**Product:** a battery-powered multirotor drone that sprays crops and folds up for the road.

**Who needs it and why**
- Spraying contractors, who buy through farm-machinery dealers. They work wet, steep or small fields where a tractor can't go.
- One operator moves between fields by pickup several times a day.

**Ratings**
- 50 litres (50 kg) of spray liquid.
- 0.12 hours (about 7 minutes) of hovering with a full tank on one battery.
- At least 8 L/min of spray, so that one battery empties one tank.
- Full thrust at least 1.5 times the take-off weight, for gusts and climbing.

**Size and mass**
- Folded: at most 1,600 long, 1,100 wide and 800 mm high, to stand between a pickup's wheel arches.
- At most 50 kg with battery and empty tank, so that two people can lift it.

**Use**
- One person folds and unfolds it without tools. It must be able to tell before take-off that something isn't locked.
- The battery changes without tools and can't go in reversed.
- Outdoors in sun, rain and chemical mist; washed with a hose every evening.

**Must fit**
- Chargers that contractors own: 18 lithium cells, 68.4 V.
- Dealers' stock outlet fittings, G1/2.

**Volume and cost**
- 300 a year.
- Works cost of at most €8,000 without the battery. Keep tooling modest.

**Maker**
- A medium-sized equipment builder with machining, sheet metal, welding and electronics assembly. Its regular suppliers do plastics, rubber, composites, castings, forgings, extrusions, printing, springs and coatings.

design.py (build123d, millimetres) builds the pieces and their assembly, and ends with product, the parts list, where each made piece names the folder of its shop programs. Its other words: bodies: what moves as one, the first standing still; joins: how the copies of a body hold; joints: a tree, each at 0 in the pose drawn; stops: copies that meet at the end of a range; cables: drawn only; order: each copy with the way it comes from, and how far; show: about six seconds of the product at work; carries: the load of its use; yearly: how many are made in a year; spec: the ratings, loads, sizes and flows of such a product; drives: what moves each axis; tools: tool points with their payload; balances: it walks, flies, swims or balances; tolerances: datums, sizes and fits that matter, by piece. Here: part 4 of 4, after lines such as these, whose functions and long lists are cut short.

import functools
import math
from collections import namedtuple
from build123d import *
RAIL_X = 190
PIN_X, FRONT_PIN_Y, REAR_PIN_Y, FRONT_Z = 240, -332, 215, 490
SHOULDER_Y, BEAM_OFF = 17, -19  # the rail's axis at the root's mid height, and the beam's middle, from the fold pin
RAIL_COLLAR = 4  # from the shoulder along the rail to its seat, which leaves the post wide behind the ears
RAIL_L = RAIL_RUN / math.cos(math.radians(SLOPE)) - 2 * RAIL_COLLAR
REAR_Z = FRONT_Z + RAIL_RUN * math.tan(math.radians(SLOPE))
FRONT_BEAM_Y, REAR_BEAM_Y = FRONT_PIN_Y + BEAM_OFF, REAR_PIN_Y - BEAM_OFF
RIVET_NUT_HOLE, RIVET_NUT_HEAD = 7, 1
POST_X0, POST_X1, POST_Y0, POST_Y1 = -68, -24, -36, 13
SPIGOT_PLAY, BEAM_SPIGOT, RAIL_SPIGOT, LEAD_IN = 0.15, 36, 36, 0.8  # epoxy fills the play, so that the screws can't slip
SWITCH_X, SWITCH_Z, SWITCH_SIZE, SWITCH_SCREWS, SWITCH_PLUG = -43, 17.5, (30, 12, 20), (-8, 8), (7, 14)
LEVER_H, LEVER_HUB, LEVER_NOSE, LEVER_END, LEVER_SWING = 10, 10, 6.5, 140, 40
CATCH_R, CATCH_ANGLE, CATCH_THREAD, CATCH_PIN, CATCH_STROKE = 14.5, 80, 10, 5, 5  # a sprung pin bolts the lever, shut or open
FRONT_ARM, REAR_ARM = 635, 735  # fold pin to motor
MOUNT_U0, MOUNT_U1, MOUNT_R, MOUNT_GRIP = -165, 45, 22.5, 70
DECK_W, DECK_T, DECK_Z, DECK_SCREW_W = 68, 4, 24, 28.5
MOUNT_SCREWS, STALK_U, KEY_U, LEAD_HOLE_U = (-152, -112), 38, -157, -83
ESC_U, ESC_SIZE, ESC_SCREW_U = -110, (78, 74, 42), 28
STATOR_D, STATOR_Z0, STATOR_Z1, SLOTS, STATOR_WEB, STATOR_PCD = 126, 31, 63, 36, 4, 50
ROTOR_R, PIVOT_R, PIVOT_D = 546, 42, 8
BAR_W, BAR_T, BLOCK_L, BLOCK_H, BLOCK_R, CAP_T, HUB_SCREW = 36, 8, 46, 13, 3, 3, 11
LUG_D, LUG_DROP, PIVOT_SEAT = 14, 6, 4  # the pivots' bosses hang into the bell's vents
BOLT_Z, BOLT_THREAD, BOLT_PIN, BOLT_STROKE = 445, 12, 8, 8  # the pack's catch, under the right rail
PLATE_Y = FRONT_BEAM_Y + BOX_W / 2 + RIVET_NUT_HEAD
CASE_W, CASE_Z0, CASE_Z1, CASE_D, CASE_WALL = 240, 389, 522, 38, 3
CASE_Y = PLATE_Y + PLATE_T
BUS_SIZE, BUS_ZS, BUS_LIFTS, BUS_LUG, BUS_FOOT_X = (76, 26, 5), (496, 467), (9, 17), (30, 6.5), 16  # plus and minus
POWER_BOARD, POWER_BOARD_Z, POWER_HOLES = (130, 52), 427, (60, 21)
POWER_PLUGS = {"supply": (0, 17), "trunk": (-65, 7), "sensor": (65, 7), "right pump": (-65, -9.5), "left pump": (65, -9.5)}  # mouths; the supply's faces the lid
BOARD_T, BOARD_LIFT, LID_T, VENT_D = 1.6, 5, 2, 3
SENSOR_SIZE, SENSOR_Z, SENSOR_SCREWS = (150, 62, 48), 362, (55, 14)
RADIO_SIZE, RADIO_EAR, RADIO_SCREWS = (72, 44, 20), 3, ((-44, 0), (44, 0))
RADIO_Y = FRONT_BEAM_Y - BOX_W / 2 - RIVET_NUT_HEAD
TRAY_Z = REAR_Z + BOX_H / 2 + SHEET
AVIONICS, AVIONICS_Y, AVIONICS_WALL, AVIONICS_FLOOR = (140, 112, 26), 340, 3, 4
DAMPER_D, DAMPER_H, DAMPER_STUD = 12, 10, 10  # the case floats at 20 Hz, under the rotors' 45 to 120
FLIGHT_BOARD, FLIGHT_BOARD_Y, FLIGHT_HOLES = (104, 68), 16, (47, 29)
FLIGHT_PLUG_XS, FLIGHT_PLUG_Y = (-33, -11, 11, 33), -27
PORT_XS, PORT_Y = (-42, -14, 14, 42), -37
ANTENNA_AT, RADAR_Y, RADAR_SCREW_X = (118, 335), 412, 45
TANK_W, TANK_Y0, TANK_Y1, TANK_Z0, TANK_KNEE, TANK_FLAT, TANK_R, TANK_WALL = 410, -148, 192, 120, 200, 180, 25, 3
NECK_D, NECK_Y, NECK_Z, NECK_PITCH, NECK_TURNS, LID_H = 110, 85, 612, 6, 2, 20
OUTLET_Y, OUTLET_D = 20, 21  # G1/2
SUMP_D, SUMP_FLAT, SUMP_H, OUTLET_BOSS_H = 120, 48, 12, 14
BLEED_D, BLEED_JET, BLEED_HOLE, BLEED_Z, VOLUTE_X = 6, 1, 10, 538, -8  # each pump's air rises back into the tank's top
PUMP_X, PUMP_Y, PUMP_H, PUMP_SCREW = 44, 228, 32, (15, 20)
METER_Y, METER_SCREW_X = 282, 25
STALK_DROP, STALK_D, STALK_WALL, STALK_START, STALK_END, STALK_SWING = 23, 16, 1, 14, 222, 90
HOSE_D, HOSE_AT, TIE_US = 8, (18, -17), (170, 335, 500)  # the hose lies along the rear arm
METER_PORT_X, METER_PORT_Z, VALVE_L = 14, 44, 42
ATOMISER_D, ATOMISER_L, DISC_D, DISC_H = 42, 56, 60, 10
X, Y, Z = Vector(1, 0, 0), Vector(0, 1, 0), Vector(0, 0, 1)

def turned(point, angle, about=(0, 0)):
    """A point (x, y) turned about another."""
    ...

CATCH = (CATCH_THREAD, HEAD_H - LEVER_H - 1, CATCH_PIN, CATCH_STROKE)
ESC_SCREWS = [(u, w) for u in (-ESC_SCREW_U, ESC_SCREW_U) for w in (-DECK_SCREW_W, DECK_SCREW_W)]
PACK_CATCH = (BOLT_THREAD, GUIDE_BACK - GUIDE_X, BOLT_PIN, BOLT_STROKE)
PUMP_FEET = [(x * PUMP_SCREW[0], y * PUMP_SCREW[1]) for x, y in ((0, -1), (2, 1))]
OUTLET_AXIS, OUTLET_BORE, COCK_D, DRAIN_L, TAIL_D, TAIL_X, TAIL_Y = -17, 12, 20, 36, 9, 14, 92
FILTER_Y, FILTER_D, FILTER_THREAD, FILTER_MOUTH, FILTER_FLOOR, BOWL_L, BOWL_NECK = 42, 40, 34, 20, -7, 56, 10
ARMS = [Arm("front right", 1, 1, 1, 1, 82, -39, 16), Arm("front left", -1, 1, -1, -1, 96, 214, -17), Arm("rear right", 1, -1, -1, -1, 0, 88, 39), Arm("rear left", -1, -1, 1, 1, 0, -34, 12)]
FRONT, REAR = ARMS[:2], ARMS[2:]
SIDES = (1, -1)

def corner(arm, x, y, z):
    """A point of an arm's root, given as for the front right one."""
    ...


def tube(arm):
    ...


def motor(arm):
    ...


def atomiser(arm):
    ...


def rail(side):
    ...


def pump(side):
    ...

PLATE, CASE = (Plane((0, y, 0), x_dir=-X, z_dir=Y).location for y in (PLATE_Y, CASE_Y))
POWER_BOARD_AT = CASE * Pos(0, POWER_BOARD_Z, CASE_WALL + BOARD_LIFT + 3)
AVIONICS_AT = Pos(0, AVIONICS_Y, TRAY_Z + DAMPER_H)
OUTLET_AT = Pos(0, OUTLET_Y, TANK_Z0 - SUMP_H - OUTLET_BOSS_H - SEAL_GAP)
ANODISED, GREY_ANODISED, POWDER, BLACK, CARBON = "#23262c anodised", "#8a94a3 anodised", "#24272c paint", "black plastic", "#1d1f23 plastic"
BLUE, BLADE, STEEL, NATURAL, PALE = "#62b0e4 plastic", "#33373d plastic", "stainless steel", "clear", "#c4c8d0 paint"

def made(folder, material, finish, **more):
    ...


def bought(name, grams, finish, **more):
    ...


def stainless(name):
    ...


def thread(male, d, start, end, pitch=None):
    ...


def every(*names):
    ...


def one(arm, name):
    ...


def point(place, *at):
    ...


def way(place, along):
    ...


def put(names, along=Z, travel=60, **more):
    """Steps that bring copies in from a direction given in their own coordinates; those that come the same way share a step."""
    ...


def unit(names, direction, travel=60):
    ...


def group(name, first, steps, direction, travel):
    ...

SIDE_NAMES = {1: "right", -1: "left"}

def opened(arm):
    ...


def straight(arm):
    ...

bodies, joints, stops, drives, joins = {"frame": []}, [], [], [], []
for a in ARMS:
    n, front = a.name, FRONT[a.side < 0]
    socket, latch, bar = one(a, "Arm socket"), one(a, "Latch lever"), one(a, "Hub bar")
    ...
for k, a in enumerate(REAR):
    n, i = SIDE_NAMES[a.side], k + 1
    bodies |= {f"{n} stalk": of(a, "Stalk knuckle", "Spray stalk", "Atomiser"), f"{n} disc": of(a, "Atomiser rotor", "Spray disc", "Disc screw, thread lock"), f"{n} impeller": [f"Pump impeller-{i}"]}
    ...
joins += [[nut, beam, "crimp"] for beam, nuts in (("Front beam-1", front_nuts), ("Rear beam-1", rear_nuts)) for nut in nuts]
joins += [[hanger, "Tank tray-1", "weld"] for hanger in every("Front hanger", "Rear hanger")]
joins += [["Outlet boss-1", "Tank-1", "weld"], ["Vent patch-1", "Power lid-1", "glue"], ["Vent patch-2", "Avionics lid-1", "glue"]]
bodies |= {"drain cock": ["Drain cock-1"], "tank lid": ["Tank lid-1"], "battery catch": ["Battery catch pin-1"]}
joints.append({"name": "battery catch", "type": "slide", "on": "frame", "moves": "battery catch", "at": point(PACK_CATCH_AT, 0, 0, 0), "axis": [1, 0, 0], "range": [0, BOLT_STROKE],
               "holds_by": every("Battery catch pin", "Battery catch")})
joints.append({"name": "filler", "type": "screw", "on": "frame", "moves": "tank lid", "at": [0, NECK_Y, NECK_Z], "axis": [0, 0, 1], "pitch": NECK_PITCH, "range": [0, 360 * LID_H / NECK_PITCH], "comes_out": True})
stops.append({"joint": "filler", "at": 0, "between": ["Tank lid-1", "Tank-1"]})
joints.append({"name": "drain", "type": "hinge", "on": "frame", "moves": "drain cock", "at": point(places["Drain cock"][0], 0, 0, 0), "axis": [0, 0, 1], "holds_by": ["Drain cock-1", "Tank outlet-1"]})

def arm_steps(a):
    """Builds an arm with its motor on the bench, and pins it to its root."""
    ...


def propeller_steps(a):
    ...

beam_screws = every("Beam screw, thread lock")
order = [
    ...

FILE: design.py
    *put("Power case-1", Z, 20), *put("Case grommet-1", Z, 10), *put(every("Case washer"), Z, 45), *put(every("Case screw"), Z, 45), *put(every("Busbar", "Power board"), Z, 40), *put(every("Busbar screw", "Power board screw"), Z, 40),
    *put(every("Battery socket", "Plus contact", "Minus contact"), Y, 70), *put(every("Socket screw"), Z, 25),
    {"put": every("Socket nut"), "path": [[0, 0, -10], [0, 45, 0]]}, *put(every("Cable lug"), Z, 30), *put(every("Terminal washer"), Z, 30), *put(every("Lug screw", "Tab screw"), Z, 30),
    *put("Power gasket-1", Z, 10), *put("Power lid-1", Z, 10), *put(every("Power lid screw") + ["Vent patch-1"], Z, 20),
    *group("avionics", ["Avionics case-1"], put(every("Panel socket"), Z, 20) + put(every("Avionics damper"), -Z, 20) + put("Flight board-1") + put(every("Flight board screw, thread lock"), Z, 30) + put("Avionics gasket-1", Z, 10)
           + put(every("Lid spacer"), Z, 10) + put("Avionics lid-1", Z, 10) + put(every("Avionics lid screw, thread lock") + ["Vent patch-2"], Z, 15), Z, 30)[:1],
    *put("Tail tray-1"), *put(beam_screws[9::2], Z, 20), *unit(["@avionics"], Z, 30), *put(every("Damper nut")[0::2], Z, 20), *put(every("Tail strut"), Z, 20),
    *put(every("Damper nut")[1::2] + every("Strut screw, thread lock", "Harness plug"), Z, 20),
    *put(every("Satellite antenna"), Z, 30), *put(every("Antenna nut, thread lock"), Z, 20), *put("Terrain radar-1", -Z), *put(every("Radar screw, thread lock"), Z, 20), *put("Tail cover-1", Z, 90), *put(every("Tail cover screw"), Z, 25),
    *group("spray tank", ["Tank tray-1"],
           unit(["Front hanger-1", "Rear hanger-1"], -Z, 520) + unit(["Pump-1", "Pump impeller-1"], Z) + unit(["Pump-2", "Pump impeller-2"], Z) + put("Flow meter-1") + put(every("Pump screw, thread lock", "Meter screw, thread lock", "Check valve"), Z, 15)
           + group("tank", ["Tank-1"], put("Outlet boss-1", -Z, 10) + put(every("Bleed grommet"), Z, 10), Z, 550)
           + put("Outlet seal-1", -Z, 20) + unit(["Tank outlet-1", "Drain cock-1"], -Z, 40) + put("Strainer-1", Z, 30)
           + put("Tank lid-1", Z, LID_H + 1, lead=NECK_PITCH, at=[0, NECK_Y, NECK_Z]), -Z, 250),
    *put(every("Cradle screw, thread lock"), Z, 25),
    *group("landing gear", ["Cross tube-1"], unit(["Right landing loop-1"], X) + unit(["Left landing loop-1"], -X) + put(every("Gusset"), Z, 20)
           + [{"put": every("Foot sleeve")[2 * k:2 * k + 2], "along": f"{name} landing loop-1"} for k, name in enumerate(("Right", "Left"))], -Z, 60),
    *put(every("Leg bolt"), Z, 50), *put(every("Leg nut"), Z, 20),
    *(step for a in FRONT for step in arm_steps(a) + propeller_steps(a)), *(step for a in REAR for step in arm_steps(a) + propeller_steps(a)),
    *put("Nose canopy-1", -Y, 220), *put(every("Canopy washer"), Z, 60), *put(every("Canopy screw"), Z, 60), *put("Battery-1", Z, 300, aside={"Battery catch pin-1": [BOLT_STROKE, 0, 0]}),
]

# ---------------------------------------------------------------- cables and hoses

BEND = 3.2  # radius of a cable's bends, in diameters
RED, DARK, HOSE = "#8c1c18 rubber", "black rubber", "clear"
PAIR = 3.1  # half the distance between two power leads
SUPPLY_Z = POWER_BOARD_Z + POWER_PLUGS["supply"][1]


def lead(d, finish, *runs):
    """A cable through runs (body, corners); from one run to the next it hangs free."""
    through = []
    for body, corners in runs:
        corners = [Vector(c) for c in corners]
        ways = [(b - a).normalized() for a, b in zip(corners, corners[1:])]
        points = [(corners[0], ways[0])]
        for at, a, b in zip(corners[1:], ways, ways[1:]):
            half = math.radians(a.get_angle(b)) / 2
            reach = max(BEND * d * math.tan(half), d / 2)
            crown = [(at + (b - a).normalized() * reach * math.tan(half / 2), (a + b).normalized())] if half > 0.4 else []
            points += [(at - a * reach, a), *crown, (at + b * reach, b)]
        through += [[body, [round(v, 2) for v in p], [round(v, 4) for v in along]] for p, along in (*points, (corners[-1], ways[-1]))]
    return {"d": d, "finish": finish, "through": through}


def in_rail(side, *spots):
    """Spots (outward, along, up) in a rail."""
    return [point(rail(side), side * out, v, h) for out, v, h in spots]


def in_arm(arm, *spots):
    """Spots (along, outward of the fold, up) in an arm, from its pin and its tube's axis."""
    return [point(tube(arm), u, -arm.hand * out, z) for u, out, z in spots]


def in_root(arm, *spots):
    return [corner(arm, *spot) for spot in spots]


def mirrored(side, *spots):
    return [(side * x, y, z) for x, y, z in spots]


def to_controller(arm, out, z, across, short=0):
    """From the socket's mouth, past the cross bolt, along the tube in a loose coil that pays out as the arm folds, and up into the speed controller."""
    hole = (FRONT_ARM if arm.end > 0 else REAR_ARM) + LEAD_HOLE_U
    wide = math.copysign(6.5, out)
    start = math.copysign(55, z) if z else 180
    coil = [(105 + k * (hole - 200) / 24, *turned((8 if arm.fold else 13, 0), start + 45 * k)) for k in range(25)]
    return f"{arm.name} arm", in_arm(arm, (-5, out, z), (30, out, z), (50, wide, z), (75, wide, z), *coil, (hole - 45, across, -3), (hole - short, across, -3), (hole - short, across, DECK_Z))


def to_port(side, port, x, z, shift):
    """Out of the rear beam and from below into a plug of the flight controller."""
    plug = Vector(side * port + shift[0], AVIONICS_Y + PORT_Y + shift[1], TRAY_Z + DAMPER_H - 48)
    low = plug.Z - 28 - 3 * shift[1]
    return [*mirrored(side, (x, REAR_BEAM_Y, REAR_Z + z), (x, REAR_BEAM_Y + 38, REAR_Z + z), (x - 10, plug.Y - 8, low)), (plug.X, plug.Y, low), plug]


def from_below(start, port, shift):
    plug = Vector(port + shift[0], AVIONICS_Y + PORT_Y + shift[1], TRAY_Z + DAMPER_H - 48)
    return [*start, (plug.X, plug.Y, plug.Z - 36), plug]


def up_the_rail(side, out, h):
    """A thin lead beside the power pair, from the front well to the rear one."""
    clear = math.copysign(8, h)
    return in_rail(side, (out, -17, h), (out, RAIL_SPIGOT + 4, h), (out, RAIL_SPIGOT + 24, clear), (out, RAIL_L - RAIL_SPIGOT - 24, clear), (out, RAIL_L - RAIL_SPIGOT - 4, h), (out, RAIL_L + 16, h))


def on_power_board(plug, out=0):
    x, y = POWER_PLUGS[plug]
    return point(POWER_BOARD_AT, x + math.copysign(out, x), y, BOARD_T + 3.5)


# Rails
#   68.4 V from the pack, 220 A hovering with a full tank; the flight controller allows 350 A lasting and 600 A for five seconds, and the pack's protection opens on a short.
#   Socket with 64 mm2 blades, busbars, and a 10 mm2 silicone pair to each speed controller: 55 A hovering, 160 A for seconds.
#   68.4 V, 1.2 A and 2.8 A peak through a 4 A fuse each: a four-core lead with CAN to each pump's own driver.
#   12 V nose rail, 0.75 of 1 A, from its own fuse and converter: the sensor head, and through it the radio link.
#   12 V tail rail, 0.55 of 1 A, from its own fuse and converter: by the trunk, all that hangs on the flight board's four ports, each behind a resettable fuse.
#   The flight board itself (0.15 A) draws on both rails through diodes, and flies on if either is shorted; it makes 5 V, 0.5 A and 3.3 V, 0.3 A.
# Loads and inputs
#   Each lift motor: three phase leads of 10 mm2 in glass sleeves, 130 A lasting and 220 A for seconds, from its speed controller, which a signal lead puts on the flight board's CAN bus.
#   Each arm lamp: a lead from the 12 V outlet of that arm's speed controller.
#   Each atomiser, with its own driver: a four-core lead from that controller's fused 68.4 V outlet, 3 A, with CAN, which starts it and sets its speed.
#   Four lock switches: a lead each to an input of the flight board. Satellite receivers, terrain radar and flow meter: 12 V and CAN from the middle ports.
#   Radio link: one lead from the sensor head, with 12 V, CAN and the camera's video.
#   No brakes, encoders or stop button: the controllers stop when CAN falls silent, and pulling the pack cuts everything.
# Ends
#   Leads plug into the speed controllers and the other bought units, whose plugs aren't drawn
#   The power board's two supply leads are soldered to the busbars
#   Silicone seals the power case at both lead liners, under the battery socket and under its four screws
#   Hoses end in push-in fittings, which are drawn as plain spouts
#   The leads cross each fold in a braided sleeve, which isn't drawn
cables = []
for s in SIDES:
    front, rear = FRONT[s < 0], REAR[s < 0]
    mouth, fore, aft = BUS_LUG[0] + 19, BEAM_OFF - PAIR, BEAM_OFF + PAIR
    for finish, z, height, lift in zip((RED, DARK), (PAIR, -PAIR), BUS_ZS, BUS_LIFTS):
        y, near, far = CASE_Y + CASE_WALL + lift + BUS_SIZE[2] + 3.5, height - math.copysign(BUS_LUG[1], z), height + math.copysign(BUS_LUG[1], z)
        inner = [(60, y, near), (84, FRONT_PIN_Y + fore, FRONT_Z + z)] if z > 0 else [(62, y, near), (72, -324, FRONT_Z + z), (87, FRONT_PIN_Y + fore, FRONT_Z + z)]
        outer = [(57, y, far), (78, y, FRONT_Z + z + 1), (102, FRONT_PIN_Y + aft, FRONT_Z + z)] if z > 0 else [(72, y, far), (86, -316, FRONT_Z + z), (103, FRONT_PIN_Y + aft, FRONT_Z + z)]
        weave = in_rail(s, (0, -RAIL_COLLAR, z), (0, RAIL_SPIGOT, z), (1, 61, z), (1, 126, z), (-2, 196, z), (-2, RAIL_L - 61, z), (0, RAIL_L - RAIL_SPIGOT, z), (0, RAIL_L + RAIL_COLLAR, z))
        cables += [
            lead(6, finish, ("frame", [*mirrored(s, (mouth, y, near), *inner), *in_root(front, (POST_X1 - 4, fore, z))]), to_controller(front, 2, z, z * 1.1)),
            lead(6, finish, ("frame", [*mirrored(s, (mouth, y, far), *outer), *in_root(front, (RAIL_X - PIN_X, aft, z)), *weave, *in_root(rear, (RAIL_X - PIN_X, fore, z), (POST_X1 - 4, fore, z))]),
                 to_controller(rear, 2, z, z * 1.1)),
        ]
    port = PORT_XS[3]
    signal = [*in_root(front, (POST_X1 - 4, aft, 0), (RAIL_X - PIN_X + 7.8, aft, 0)), *up_the_rail(s, 7.8, -2), *in_root(rear, (RAIL_X - PIN_X + 7.8, BEAM_OFF, -7.8), (-100, BEAM_OFF, -7.8))]
    sensed = [(SWITCH_X, POST_Y0 + SWITCH_PLUG[1] + y, SWITCH_Z) for y in (0, 6)]
    cables += [
        lead(3, DARK, ("frame", (signal + to_port(s, port, 84, -6, (-1.6, -1.6)))[::-1]), to_controller(front, -4, 0, 0, -6)),
        lead(3, DARK, ("frame", (in_root(rear, (POST_X1 - 4, aft, 0), (-100, aft, 0)) + to_port(s, port, 81, 0, (1.6, -1.6)))[::-1]), to_controller(rear, -4, 0, 0, -6)),
        lead(2, DARK, ("frame", [*in_root(front, *sensed), *up_the_rail(s, 5, 6.5), *in_root(rear, (RAIL_X - PIN_X + 5, BEAM_OFF - 2, 7.5), (-100, BEAM_OFF - 2, 7.5)), *to_port(s, port, 86, 7, (-1.6, 1.6))])),
        lead(2, DARK, ("frame", [*in_root(rear, sensed[0], (SWITCH_X, -10, SWITCH_Z), (-52, -10, 7), (-55, BEAM_OFF - 6, 5), (-100, BEAM_OFF - 6, 5)), *to_port(s, port, 92, 5, (1.6, 1.6))])),
    ]
    # pumps and their hoses
    name, back = f"{SIDE_NAMES[s]} pump", TANK_Y1 + 4
    cables.append(lead(3, DARK, ("frame", [
        on_power_board(name), on_power_board(name, 38), *mirrored(s, (103, -316, 440), (106, -316, FRONT_Z - 6), (109, FRONT_BEAM_Y, FRONT_Z - 7.6)), *in_root(front, (RAIL_X - PIN_X - 7.8, BEAM_OFF, -7.6)),
        *up_the_rail(s, -7.8, -2), *in_root(rear, (RAIL_X - PIN_X - 7.8, BEAM_OFF + 6, -4), (-100, BEAM_OFF + 6, -4)),
        *mirrored(s, (94, REAR_BEAM_Y, REAR_Z - 4), (94, 268, REAR_Z - 4), (94, 268, 570), (140, back, 520), (140, back, 215), (140, PUMP_Y, 180), (140, PUMP_Y, TANK_Z0 + PUMP_H)), point(pump(s), 78, 0, PUMP_H)])))
    tail, inlet, spout = (Vector(p) for p in (point(OUTLET_AT, s * TAIL_X, TAIL_Y, OUTLET_AXIS), point(pump(s), -30, 0, PUMP_H - 16), point(pump(s), VOLUTE_X, 20, PUMP_H + 44)))
    bleed = Vector(point(pump(s), VOLUTE_X, 0, PUMP_H + 40))
    cables += [
        lead(12, HOSE, ("frame", [tail, (inlet.X, inlet.Y, tail.Z), inlet])),
        lead(BLEED_D, HOSE, ("frame", [bleed, (bleed.X, PUMP_Y, BLEED_Z), (bleed.X, TANK_Y1 - TANK_WALL - 2, BLEED_Z)])),
        lead(HOSE_D, HOSE, ("frame", [spout, spout + Z * 28, *mirrored(s, (84, METER_Y, spout.Z + 28), (84, METER_Y, TANK_Z0 + 22), (42, METER_Y, TANK_Z0 + 22))])),
    ]
    end, stalk = REAR_ARM + STALK_U, f"{SIDE_NAMES[s]} stalk"
    feed, gland = (Vector(point(atomiser(rear), *at)) for at in ((0, 13, -8), (0, -13, 1)))
    outward = Vector(way(tube(rear), X))
    cables += [
        lead(HOSE_D, HOSE, ("frame", mirrored(s, (METER_PORT_X, METER_Y, TANK_Z0 + METER_PORT_Z + VALVE_L), (METER_PORT_X, METER_Y, 262), (180, back + 1, 262), (180, back + 1, 400))),
             (f"{rear.name} arm", in_arm(rear, (46, 24, -48), (46, 24, -17), (112, 24, -17), (150, *HOSE_AT), (REAR_ARM - 210, *HOSE_AT), (REAR_ARM - 175, 25, -10), (end - 40, 27, -3))),
             (stalk, [feed + outward * (STALK_END - 50) + Vector(way(atomiser(rear), Y)) * 4, feed + outward * 40, feed])),
        lead(3, DARK, (f"{rear.name} arm", in_arm(rear, (REAR_ARM - 90, -ESC_SIZE[1] / 2, 32), (REAR_ARM - 90, -49, 32), (REAR_ARM - 90, -49, 0), (REAR_ARM - 50, -24, -12), (end - 20, -24, -12))),
             (stalk, [gland + outward * (STALK_END - 30) - Vector(way(atomiser(rear), Y)) * 2, gland + outward * 40, gland])),
        lead(3, DARK, ("frame", from_below(mirrored(s, (*ANTENNA_AT, TRAY_Z - 12), (*ANTENNA_AT, TRAY_Z + DAMPER_H - 84)), s * PORT_XS[2], (1.6 * s, 1.6)))),
    ]
for a in ARMS:
    body = f"{a.name} arm"
    cables += [lead(5, DARK, (body, [point(motor(a), u, w, DECK_Z + 5 / 2) for u in (ESC_U + ESC_SIZE[0] / 2, 2 - STATOR_D / 2)])) for w in (-8, 0, 8)]
    cables.append(lead(2, DARK, (body, [point(motor(a), *at) for at in ((MOUNT_U1 - 12, 0, 0), (LEAD_HOLE_U + 6, 6, 0), (LEAD_HOLE_U + 6, 4, DECK_Z))])))

cables += [
    *(lead(2, finish, ("frame", [point(CASE, x, *at) for at in ((z - 9, CASE_WALL + lift + BUS_SIZE[2]), (z - 9, CASE_D - 2), (SUPPLY_Z, CASE_D - 2), (SUPPLY_Z, 22))]))
      for finish, x, z, lift in zip((RED, DARK), (2, -2), BUS_ZS, BUS_LIFTS)),
    lead(3, DARK, ("frame", [on_power_board("trunk"), on_power_board("trunk", 26), (91, -301, 452), (108, -301, FRONT_Z + 3), (106, -318, FRONT_Z + 7), (107, FRONT_BEAM_Y, FRONT_Z + 7.6),
                             *in_root(FRONT[0], (RAIL_X - PIN_X - 5, BEAM_OFF, 7.6)), *up_the_rail(1, -5, 6.5), *in_root(REAR[0], (RAIL_X - PIN_X - 5, BEAM_OFF + 5, 6), (-100, BEAM_OFF + 5, 6)),
                             *to_port(1, PORT_XS[2], 90, 1, (0, -1.6))])),
    lead(3, DARK, ("frame", [on_power_board("sensor"), on_power_board("sensor", 20), (-85, CASE_Y + 22, 412), (-85, CASE_Y + 22, SENSOR_Z), (0, CASE_Y + 22, SENSOR_Z), (0, PLATE_Y, SENSOR_Z)])),
    lead(3, DARK, ("frame", [(20, y, z) for y, z in ((PLATE_Y - 3, SENSOR_Z + SENSOR_SIZE[2] / 2), (PLATE_Y - 3, 425), (RADIO_Y - 10, 425), (RADIO_Y - 10, FRONT_Z - RADIO_SIZE[1] / 2))])),
    lead(3, DARK, ("frame", from_below([(0, RADAR_Y - 25, TRAY_Z - 14), (0, RADAR_Y - 45, TRAY_Z - 14), (-6, RADAR_Y - 60, TRAY_Z + DAMPER_H - 84)], PORT_XS[1], (1.6, 1.6)))),
    lead(3, DARK, ("frame", from_below([(0, METER_Y, TANK_Z0 + 40), (0, METER_Y, 215), (0, TANK_Y1 + 4, 290), (0, TANK_Y1 + 4, 520)], PORT_XS[1], (0, -1.6)))),
    *(lead(1.5, "grey plastic", ("frame", [point(AVIONICS_AT, *at) for at in ((x, PORT_Y, 9), (x, PORT_Y, 24), (to, FLIGHT_BOARD_Y + FLIGHT_PLUG_Y, 24), (to, FLIGHT_BOARD_Y + FLIGHT_PLUG_Y, 16.6))]))
      for x, to in zip(PORT_XS, FLIGHT_PLUG_XS)),  # ribbons from the panel sockets
]

SPIN = 1440
product = {
    "name": "Agricultural spraying drone, folding quadcopter, 50 L",
    "yearly": 300,
    "pieces": {
        "Right rail": made("right_rail", "aluminium 6061-T6", ANODISED),
        "Left rail": made("left_rail", "aluminium 6061-T6", ANODISED),
        "Front beam": made("front_beam", "aluminium 6061-T6", ANODISED),
        "Rear beam": made("rear_beam", "aluminium 6061-T6", ANODISED),
        "Middle beam": made("middle_beam", "aluminium 5052-H32", GREY_ANODISED),
        "Front right root": made("front_right_root", "aluminium 6061-T6", ANODISED),
        "Front left root": made("front_left_root", "aluminium 6061-T6", ANODISED),
        "Rear right root": made("rear_right_root", "aluminium 6061-T6", ANODISED),
        "Rear left root": made("rear_left_root", "aluminium 6061-T6", ANODISED),
        "Root cap": made("root_cap", "aluminium 5052-H32", ANODISED),
        "Root cap screw, thread lock": stainless("ISO7380 M3x6"),
        "Lock switch": bought("Hall lock switch 12 V, 20 mT, potted, with keyed plug", 12, BLACK),
        "Switch screw, thread lock": stainless("ISO4762 M3x30"),
        "Rail rivet nut": bought("M5 rivet nut, as set in a 2 mm wall, zinc-plated steel", 2, "zinc steel", material="zinc steel", threads=[thread(False, 5, (0, 0, RIVET_NUT_HEAD), (0, 0, -12))]),
        "Beam rivet nut": bought("M5 rivet nut, as set in a 2 mm wall, zinc-plated steel", 2, "zinc steel", material="zinc steel", threads=[thread(False, 5, (0, 0, RIVET_NUT_HEAD), (0, 0, -12))]),
        "Beam screw, thread lock": stainless("ISO7380 M5x12"),
        "Rail bolt": stainless("ISO4762 M6x40"),
        "Rail nut": stainless("ISO7040 M6"),
        "Middle beam screw, thread lock": stainless("ISO7380 M5x16"),
        "Right leg socket": made("right_leg_socket", "aluminium 6061-T6", ANODISED),
        "Left leg socket": made("left_leg_socket", "aluminium 6061-T6", ANODISED),
        "Leg socket screw, thread lock": stainless("ISO4762 M5x16"),
        "Leg bolt": stainless("ISO4762 M5x40"),
        "Leg nut": stainless("ISO7040 M5"),
        "Right landing loop": made("right_landing_loop", "aluminium 6061-T6", POWDER),
        "Left landing loop": made("left_landing_loop", "aluminium 6061-T6", POWDER),
        "Cross tube": made("cross_tube", "aluminium 6061-T6", POWDER),
        "Gusset": made("gusset", "aluminium 6061-T6", POWDER),
        "Foot sleeve": made("foot_sleeve", "rubber EPDM", "black rubber"),
        "Arm socket": made("arm_socket", "aluminium 6061-T6", ANODISED),
        "Fold bush": bought("flanged composite bush 12 x 14 x 17, flange 20", 6.4, "tin-plated steel", material="mild steel strip with sintered bronze and PTFE lining"),
        "Fold pin": bought("shoulder screw 12 x 60, M10, 12.9, zinc flake, thread lock", 76, "zinc steel", material="alloy steel 12.9", threads=[thread(True, 10, (0, 0, 0), (0, 0, -16))]),
        "Fold nut": stainless("ISO7040 M10"),
        "Latch lever": made("latch_lever", "aluminium 6061-T6", ANODISED),
        "Latch roller": made("latch_roller", "stainless steel 420", STEEL),
        "Roller pin": bought("hardened stainless dowel 5 m6 x 20, ISO 8734 C1", 3, STEEL, material="hardened stainless steel 420"),
        "Lever pin": bought("shoulder screw 6 x 50, M5, 12.9, zinc flake, thread lock", 15, "zinc steel", material="alloy steel 12.9", threads=[thread(True, 5, (0, 0, 0), (0, 0, -9.5))]),
        "Lever nut": stainless("ISO7040 M5"),
        "Lever catch": bought("indexing plunger M10, pin 5, stroke 5, spring 5 to 15 N, stainless, thread lock", 9, STEEL, material="stainless steel 303", threads=[thread(True, CATCH_THREAD, (0, 0, 0), (0, 0, -CATCH[1]))]),
        "Lever catch pin": bought("indexing plunger M10, pin 5, stroke 5, spring 5 to 15 N, stainless, thread lock", 6, BLACK),
        "Lever magnet": bought("neodymium magnet 4 x 4, N42, epoxy-coated", 0.4, "black paint"),
        "Latch hook": made("latch_hook", "stainless steel 420", STEEL),
        "Hook shim": made("hook_shim", "stainless steel 304", STEEL),
        "Hook screw, thread lock": stainless("ISO4762 M5x25"),
        "Root liner": made("root_liner", "PA12", BLACK),
        "Socket liner": made("socket_liner", "PA12", BLACK),
        "Fold friction pad": made("fold_pad", "rubber CR", "black rubber"),
        "Front arm tube": bought("carbon fibre tube 40 x 35 x 505, outer ply of glass", 230, CARBON, material="carbon fibre composite"),
        "Rear arm tube": bought("carbon fibre tube 40 x 35 x 605, outer ply of glass", 276, CARBON, material="carbon fibre composite"),
        "Sleeve screw, thread lock": stainless("ISO4762 M5x25"),
        "Cross bolt": stainless("ISO4762 M4x55"),
        "Cross bolt nut": stainless("ISO10511 M4"),
        "Motor mount": made("motor_mount", "aluminium 6063-T6", ANODISED),
        "Key screw, thread lock": stainless("ISO7380 M5x8"),
        "Mount screw": stainless("ISO4762 M5x20"),
        "Mount nut": stainless("ISO7040 M5"),
        "Speed controller": bought("sensorless speed controller 80 V 160 A, 220 A peak, CAN, with lamp outlet and fused outlet, potted", 330, ANODISED, threads=[thread(False, 4, (u, w, 0), (u, w, 9)) for u, w in ESC_SCREWS]),
        "Controller screw, thread lock": stainless("ISO4762 M4x10"),
        "Arm lamp": bought("navigation lamp 12 V 1 W, sealed", 22, "#3a3f46 plastic", material="PC"),
        "Stator carrier": made("stator_carrier", "aluminium 6061-T6", ANODISED),
        "Carrier screw, thread lock": stainless("ISO4762 M5x10"),
        "Motor stator": bought("frameless sensorless brushless outrunner motor 126 x 32, 70 rpm/V, 68 V 5600 W", 900, "copper"),
        "Stator screw, thread lock": stainless("ISO4762 M4x12"),
        "Bearing outer ring": {"bought": "BEARING 6002"},  # ordered as 6002-2RS C3
        "Bearing inner ring": {"bought": "BEARING 6002"},
        "Bearing wave spring": bought("bearing preload wave spring washer 26.5 x 31.4, free height 3, 80 N at 1", 0.7, STEEL, material="stainless spring steel 301", flexible=True),
        "Motor bell": made("motor_bell", "aluminium 6061-T6", ANODISED),
        "Magnet ring": bought("frameless sensorless brushless outrunner motor 126 x 32, 70 rpm/V, 68 V 5600 W", 445, "black paint"),
        "Rotor shaft": made("rotor_shaft", "stainless steel 303", STEEL),
        "Shaft circlip": bought("shaft circlip DIN 471 15 x 1, groove 14.3 x 1.1", 0.7, STEEL, material="stainless spring steel 301", flexible=True),
        "Hub bar": made("hub_bar", "aluminium 7075-T6", ANODISED),
        "Hub cap": made("hub_cap", "aluminium 7075-T6", ANODISED),
        "Hub screw, thread lock": stainless("ISO4762 M5x35"),
        "Anticlockwise blade": bought("folding propeller blade 43 x 14 inch, anticlockwise, carbon-filled PA66, bronze bush 8, 4000 rpm, balanced pair", 178, BLADE, material="carbon fibre composite"),
        "Clockwise blade": bought("folding propeller blade 43 x 14 inch, clockwise, carbon-filled PA66, bronze bush 8, 4000 rpm, balanced pair", 178, BLADE, material="carbon fibre composite"),
        "Blade pivot screw": bought("shoulder screw 8 x 20, M6, 12.9, zinc flake, thread lock", 15, "zinc steel", material="alloy steel 12.9", threads=[thread(True, 6, (0, 0, 0), (0, 0, -11))]),
        "Blade washer": bought("nylon thrust washer 8.4 x 20 x 0.5", 0.15, "white plastic", material="PA6"),
        "Blade wave washer": bought("wave spring washer 8.4 x 13, free height 1.2, 120 N at 0.5", 0.2, STEEL, material="stainless spring steel 301", flexible=True),
        "Nose canopy": made("nose_canopy", "ASA", BLUE),
        "Canopy screw": stainless("ISO7380 M5x16"),
        "Canopy washer": stainless("DIN137 M5"),
        "Battery": bought("lithium battery pack 18S 68.4 V 30 Ah with protection board and thermistor, in its case, floating plug", 13300, "#858b93 plastic"),
        "Right battery guide": made("right_battery_guide", "aluminium 6063-T6", ANODISED),
        "Left battery guide": made("left_battery_guide", "aluminium 6063-T6", ANODISED),
        "Guide screw, thread lock": stainless("ISO7380 M5x16"),
        "Battery catch": bought("long indexing plunger M12, pin 8, stroke 8, spring 8 to 25 N, stainless, thread lock", 22, STEEL, material="stainless steel 303", threads=[thread(True, BOLT_THREAD, (0, 0, 0), (0, 0, -PACK_CATCH[1]))]),
        "Battery catch pin": bought("long indexing plunger M12, pin 8, stroke 8, spring 8 to 25 N, stainless, thread lock", 25, BLACK),
        "Nose plate": made("nose_plate", "aluminium 5052-H32", ANODISED),
        "Sensor head": bought("obstacle radar with camera and two lamps, 12 V 5 W, IP67", 220, BLACK, threads=[thread(False, 4, (x * SENSOR_SCREWS[0], y * SENSOR_SCREWS[1], 0), (x * SENSOR_SCREWS[0], y * SENSOR_SCREWS[1], 10)) for x in SIDES for y in SIDES]),
        "Sensor screw, thread lock": stainless("ISO7380 M4x10"),
        "Radio link": bought("control and video radio link 2.4 and 5.8 GHz, two antennas, 12 V 4 W, CAN, IP67", 65, ANODISED),
        "Radio screw, thread lock": stainless("ISO7380 M5x16"),
        "Power case": made("power_case", "PC-ABS V0", BLACK),
        "Case screw": stainless("ISO7380 M5x20"),
        "Case washer": stainless("DIN137 M5"),
        "Lead liner": made("lead_liner", "PA12", BLACK),
        "Beam grommet": bought("EPDM grommet 25 x 19, groove 2", 3, "black rubber", material="rubber EPDM", flexible=True),
        "Case grommet": bought("EPDM sealing grommet 8 x 3, groove 3", 0.5, "black rubber", material="rubber EPDM", flexible=True),
        "Busbar": made("busbar", "copper", "tin"),
        "Busbar screw": stainless("TAPPING 3.5x13"),
        "Cable lug": bought("crimp cable lug 10 mm2, M5", 4, "tin", material="copper"),
        "Lug screw": stainless("ISO7380 M5x8"),
        "Battery socket": bought("anti-spark battery socket 80 V 350 A", 35, BLACK, material="PA6-GF30"),
        "Plus contact": bought("anti-spark battery socket 80 V 350 A", 38, "copper", material="copper"),
        "Minus contact": bought("anti-spark battery socket 80 V 350 A", 55, "copper", material="copper"),
        "Tab screw": stainless("ISO7380 M5x10"),
        "Terminal washer": stainless("DIN137 M5"),
        "Socket screw": stainless("ISO7380 M4x12"),
        "Socket nut": stainless("ISO10511 M4"),
        "Power board": made("power_board", "FR4", "green"),
        "Power board screw": stainless("TAPPING 2.9x9.5"),
        "Power gasket": made("power_gasket", "foam", "black rubber"),
        "Power lid": made("power_lid", "aluminium 5052-H32", ANODISED),
        "Power lid screw": stainless("TAPPING 3.5x13"),
        "Tail tray": made("tail_tray", "aluminium 5052-H32", ANODISED),
        "Tail cover": made("tail_cover", "ASA", BLUE),
        "Tail cover screw": stainless("TAPPING 4.2x16"),
        "Avionics case": made("avionics_case", "aluminium 6061-T6", ANODISED),
        "Avionics damper": bought("silicone gel vibration mount 12 x 10, two studs M4 x 10, 1.6 N/mm", 4, "black rubber",
                                  threads=[thread(True, 4, (0, 0, 0), (0, 0, -DAMPER_STUD)), thread(True, 4, (0, 0, DAMPER_H), (0, 0, DAMPER_H + DAMPER_STUD))]),
        "Damper nut": stainless("ISO10511 M4"),
        "Tail strut": made("tail_strut", "aluminium 5052-H32", ANODISED),
        "Strut screw, thread lock": stainless("ISO7380 M5x16"),
        "Flight board": made("flight_board", "FR4", "green"),
        "Flight board screw, thread lock": stainless("ISO7380 M3x6"),
        "Avionics gasket": made("avionics_gasket", "foam", "black rubber"),
        "Avionics lid": made("avionics_lid", "aluminium 5052-H32", ANODISED),
        "Avionics lid screw, thread lock": stainless("ISO7380 M3x10"),
        "Lid spacer": bought("aluminium spacer ring 3.2 x 6 x 2", 0.1, "aluminium", material="aluminium 6061-T6"),
        "Vent patch": bought("self-adhesive membrane vent on a polyester ring, 12 mm, IP67", 0.05, "white plastic", material="PET"),
        "Panel socket": bought("sealed M12 panel socket, 8 pins, keyed, front mount", 14, "nickel", threads=[thread(True, 16, (0, 0, 0), (0, 0, -9)), thread(False, 12, (0, 0, 14), (0, 0, 6), 1)]),
        "Harness plug": bought("moulded M12 splitter plug, 8 pins, keyed", 14, BLACK, threads=[thread(True, 12, (0, 0, 14), (0, 0, 6), 1)]),
        "Satellite antenna": bought("RTK satellite receiver with antenna and compass, 12 V 1 W, CAN, M10 stud", 50, BLACK, threads=[thread(True, 10, (0, 0, 0), (0, 0, -12))]),
        "Antenna nut, thread lock": stainless("ISO4035 M10"),
        "Terrain radar": bought("terrain radar 24 GHz, 12 V 2 W, IP67", 110, BLACK, threads=[thread(False, 4, (s * RADAR_SCREW_X, 0, 0), (s * RADAR_SCREW_X, 0, -10)) for s in SIDES]),
        "Radar screw, thread lock": stainless("ISO7380 M4x10"),
        "Tank": made("tank", "HDPE", NATURAL),
        "Tank lid": bought("vented tank lid, thread 110 x 6, with gasket", 75, NATURAL, material="PP"),
        "Tank tray": made("tank_tray", "aluminium 5052-H32", PALE),
        "Front hanger": made("front_hanger", "aluminium 6061-T6", PALE),
        "Rear hanger": made("rear_hanger", "aluminium 6061-T6", PALE),
        "Tank pad": made("tank_pad", "foam", "black rubber"),
        "Cradle screw, thread lock": stainless("ISO7380 M5x16"),
        "Tank outlet": bought("tank outlet G1/2 with swivel, three-way drain cock, filter head and two hose tails", 58, "#d9dcdf plastic", material="PP", threads=[
            thread(True, OUTLET_D, (0, 0, 0), (0, 0, OUTLET_BOSS_H), 1.814), thread(False, FILTER_THREAD, *((x, FILTER_Y, OUTLET_AXIS) for x in (FILTER_MOUTH, FILTER_MOUTH - BOWL_NECK - 3)), 1.5)]),
        "Drain cock": bought("tank outlet G1/2 with swivel, three-way drain cock, filter head and two hose tails", 5, BLUE, material="PP"),
        "Outlet seal": bought("flat seal G1/2, 21 x 32 x 2", 1.7, "black rubber", material="rubber FKM"),
        "Outlet boss": bought("spin-weld tank boss G1/2", 9, NATURAL, material="HDPE", threads=[thread(False, OUTLET_D, (0, 0, -OUTLET_BOSS_H), (0, 0, 0), 1.814)]),
        "Bleed grommet": bought("FKM sealing grommet 10 x 6, groove 3", 1, "black rubber", material="rubber FKM", flexible=True),
        "Strainer": bought("strainer bowl M34 x 1.5 with its seal, 50 mesh", 22, "white plastic", material="PP", threads=[thread(True, FILTER_THREAD, (0, 0, 0), (0, 0, -BOWL_NECK), 1.5)]),
        "Pump": bought("sensorless brushless pump motor 68 V 80 W with driver and impeller, bleed port, 5 L/min, CAN", 260, BLACK, threads=[thread(False, 4, (x, y, 0), (x, y, 7)) for x, y in PUMP_FEET]),
        "Pump impeller": bought("sensorless brushless pump motor 68 V 80 W with driver and impeller, bleed port, 5 L/min, CAN", 90, "white plastic"),
        "Pump screw, thread lock": stainless("ISO7380 M4x8"),
        "Flow meter": bought("flow meter, two channels, 12 V", 70, BLACK, threads=[thread(False, 4, (s * METER_SCREW_X, 0, 0), (s * METER_SCREW_X, 0, 8)) for s in SIDES]
                             + [thread(True, 10, (s * METER_PORT_X, 0, METER_PORT_Z), (s * METER_PORT_X, 0, METER_PORT_Z + 8), 1) for s in SIDES]),
        "Check valve": bought("anti-drip check valve, opens at 0.1 bar, M10 x 1 to 8 mm push-in", 12, BLACK, material="PP", threads=[thread(False, 10, (0, 0, 0), (0, 0, 8), 1)]),
        "Meter screw, thread lock": stainless("ISO7380 M4x8"),
        "Stalk knuckle": made("stalk_knuckle", "PA12", BLACK),
        "Stalk pivot screw": stainless("ISO4762 M5x35"),
        "Stalk nut": stainless("ISO7040 M5"),
        "Stalk friction washer": bought("friction washer 5.3 x 14 x 0.6", 0.1, "brown plastic", material="phenolic laminate"),
        "Stalk washer": bought("stainless washer 5.3 x 15 x 1, ISO 7093", 1.2, STEEL, material="stainless steel 304"),
        "Stalk spring": bought("stainless disc spring 12.5 x 6.2 x 0.7, free height 1, 600 N at 0.8", 0.5, STEEL, material="stainless spring steel 301"),
        "Hose tie": bought("black nylon tie 4.8 x 200, UV-stabilised", 1.3, BLACK, material="PA6", flexible=True),
        "Spray stalk": made("spray_stalk", "aluminium 6061-T6", ANODISED),
        "Atomiser": bought("sensorless brushless atomiser motor 68 V 200 W with driver, CAN, sealed", 120, BLACK),
        "Atomiser rotor": bought("sensorless brushless atomiser motor 68 V 200 W with driver, CAN, sealed", 60, STEEL, threads=[thread(False, 3, (0, 0, ATOMISER_L + 9), (0, 0, ATOMISER_L))]),
        "Spray disc": made("spray_disc", "PA12", "dark grey plastic"),
        "Disc screw, thread lock": stainless("ISO4762 M3x8"),
    },
    "bodies": bodies,
    "joins": joins,
    "joints": joints,
    "stops": stops,
    "drives": drives,
    "tools": [{"on": "Tank-1", "at": [0, OUTLET_Y, TANK_Z0], "payload_kg": 50}],
    "balances": True,
    "cables": cables,
    "order": order,
    "show": [
        {"move": {name: to for a in FRONT for name, to in {**opened(a), f"{a.name} rotor": a.fold, f"{a.name} catch": CATCH_STROKE}.items()}, "seconds": 1.6},
        {"move": {**{f"{a.name} latch": -LEVER_SWING for a in FRONT}, **{name: to for a in ARMS for name, to in straight(a).items()}, "right stalk": STALK_SWING, "left stalk": STALK_SWING}, "seconds": 1},
        {"move": {f"{a.name} catch": 0 for a in FRONT}, "seconds": 0.2},
        {"move": {**{f"{a.name} rotor": SPIN for a in ARMS}, **{f"{n} {what}": 2 * SPIN for n in SIDE_NAMES.values() for what in ("pump", "disc")}}, "seconds": 3.5, "steady": True},
    ],
    "tolerances": {name: {"features": [{"at": [s * PIVOT_R, 0, z], "d": PIVOT_D, "size": "H7", "position": 0.05} for s in SIDES]} for name, z in (("Hub bar", BAR_T - PIVOT_SEAT / 2), ("Hub cap", CAP_T / 2))},
    "carries": [{"on": ["Tank-1"], "newtons": 490}],
    # Watts and hours are those of hovering with a full tank; the loads are a rotor's full thrust.
    "spec": {"grams": 38000, "volts": 68.4, "watts": 14800, "run_hours": 0.12, "use": "vehicle, outdoor, wet",
             "loads": [{"on": one(a, "Motor mount"), "newtons": 420, "way": [0, 0, 1], "at": point(motor(a), 0, 0, DECK_Z)} for a in REAR],
             "flows": [{"of": "water", "bar": 0.05, "in": [0, NECK_Y, NECK_Z - 10], "out": point(OUTLET_AT, x, y, OUTLET_AXIS), "open": {"drain": turn}, "shut": {"drain": 90}, "bore": 6}
                       for x, y, turn in ((0, 2 - DRAIN_L, 180), (TAIL_X, TAIL_Y - 2, 0))]},
}
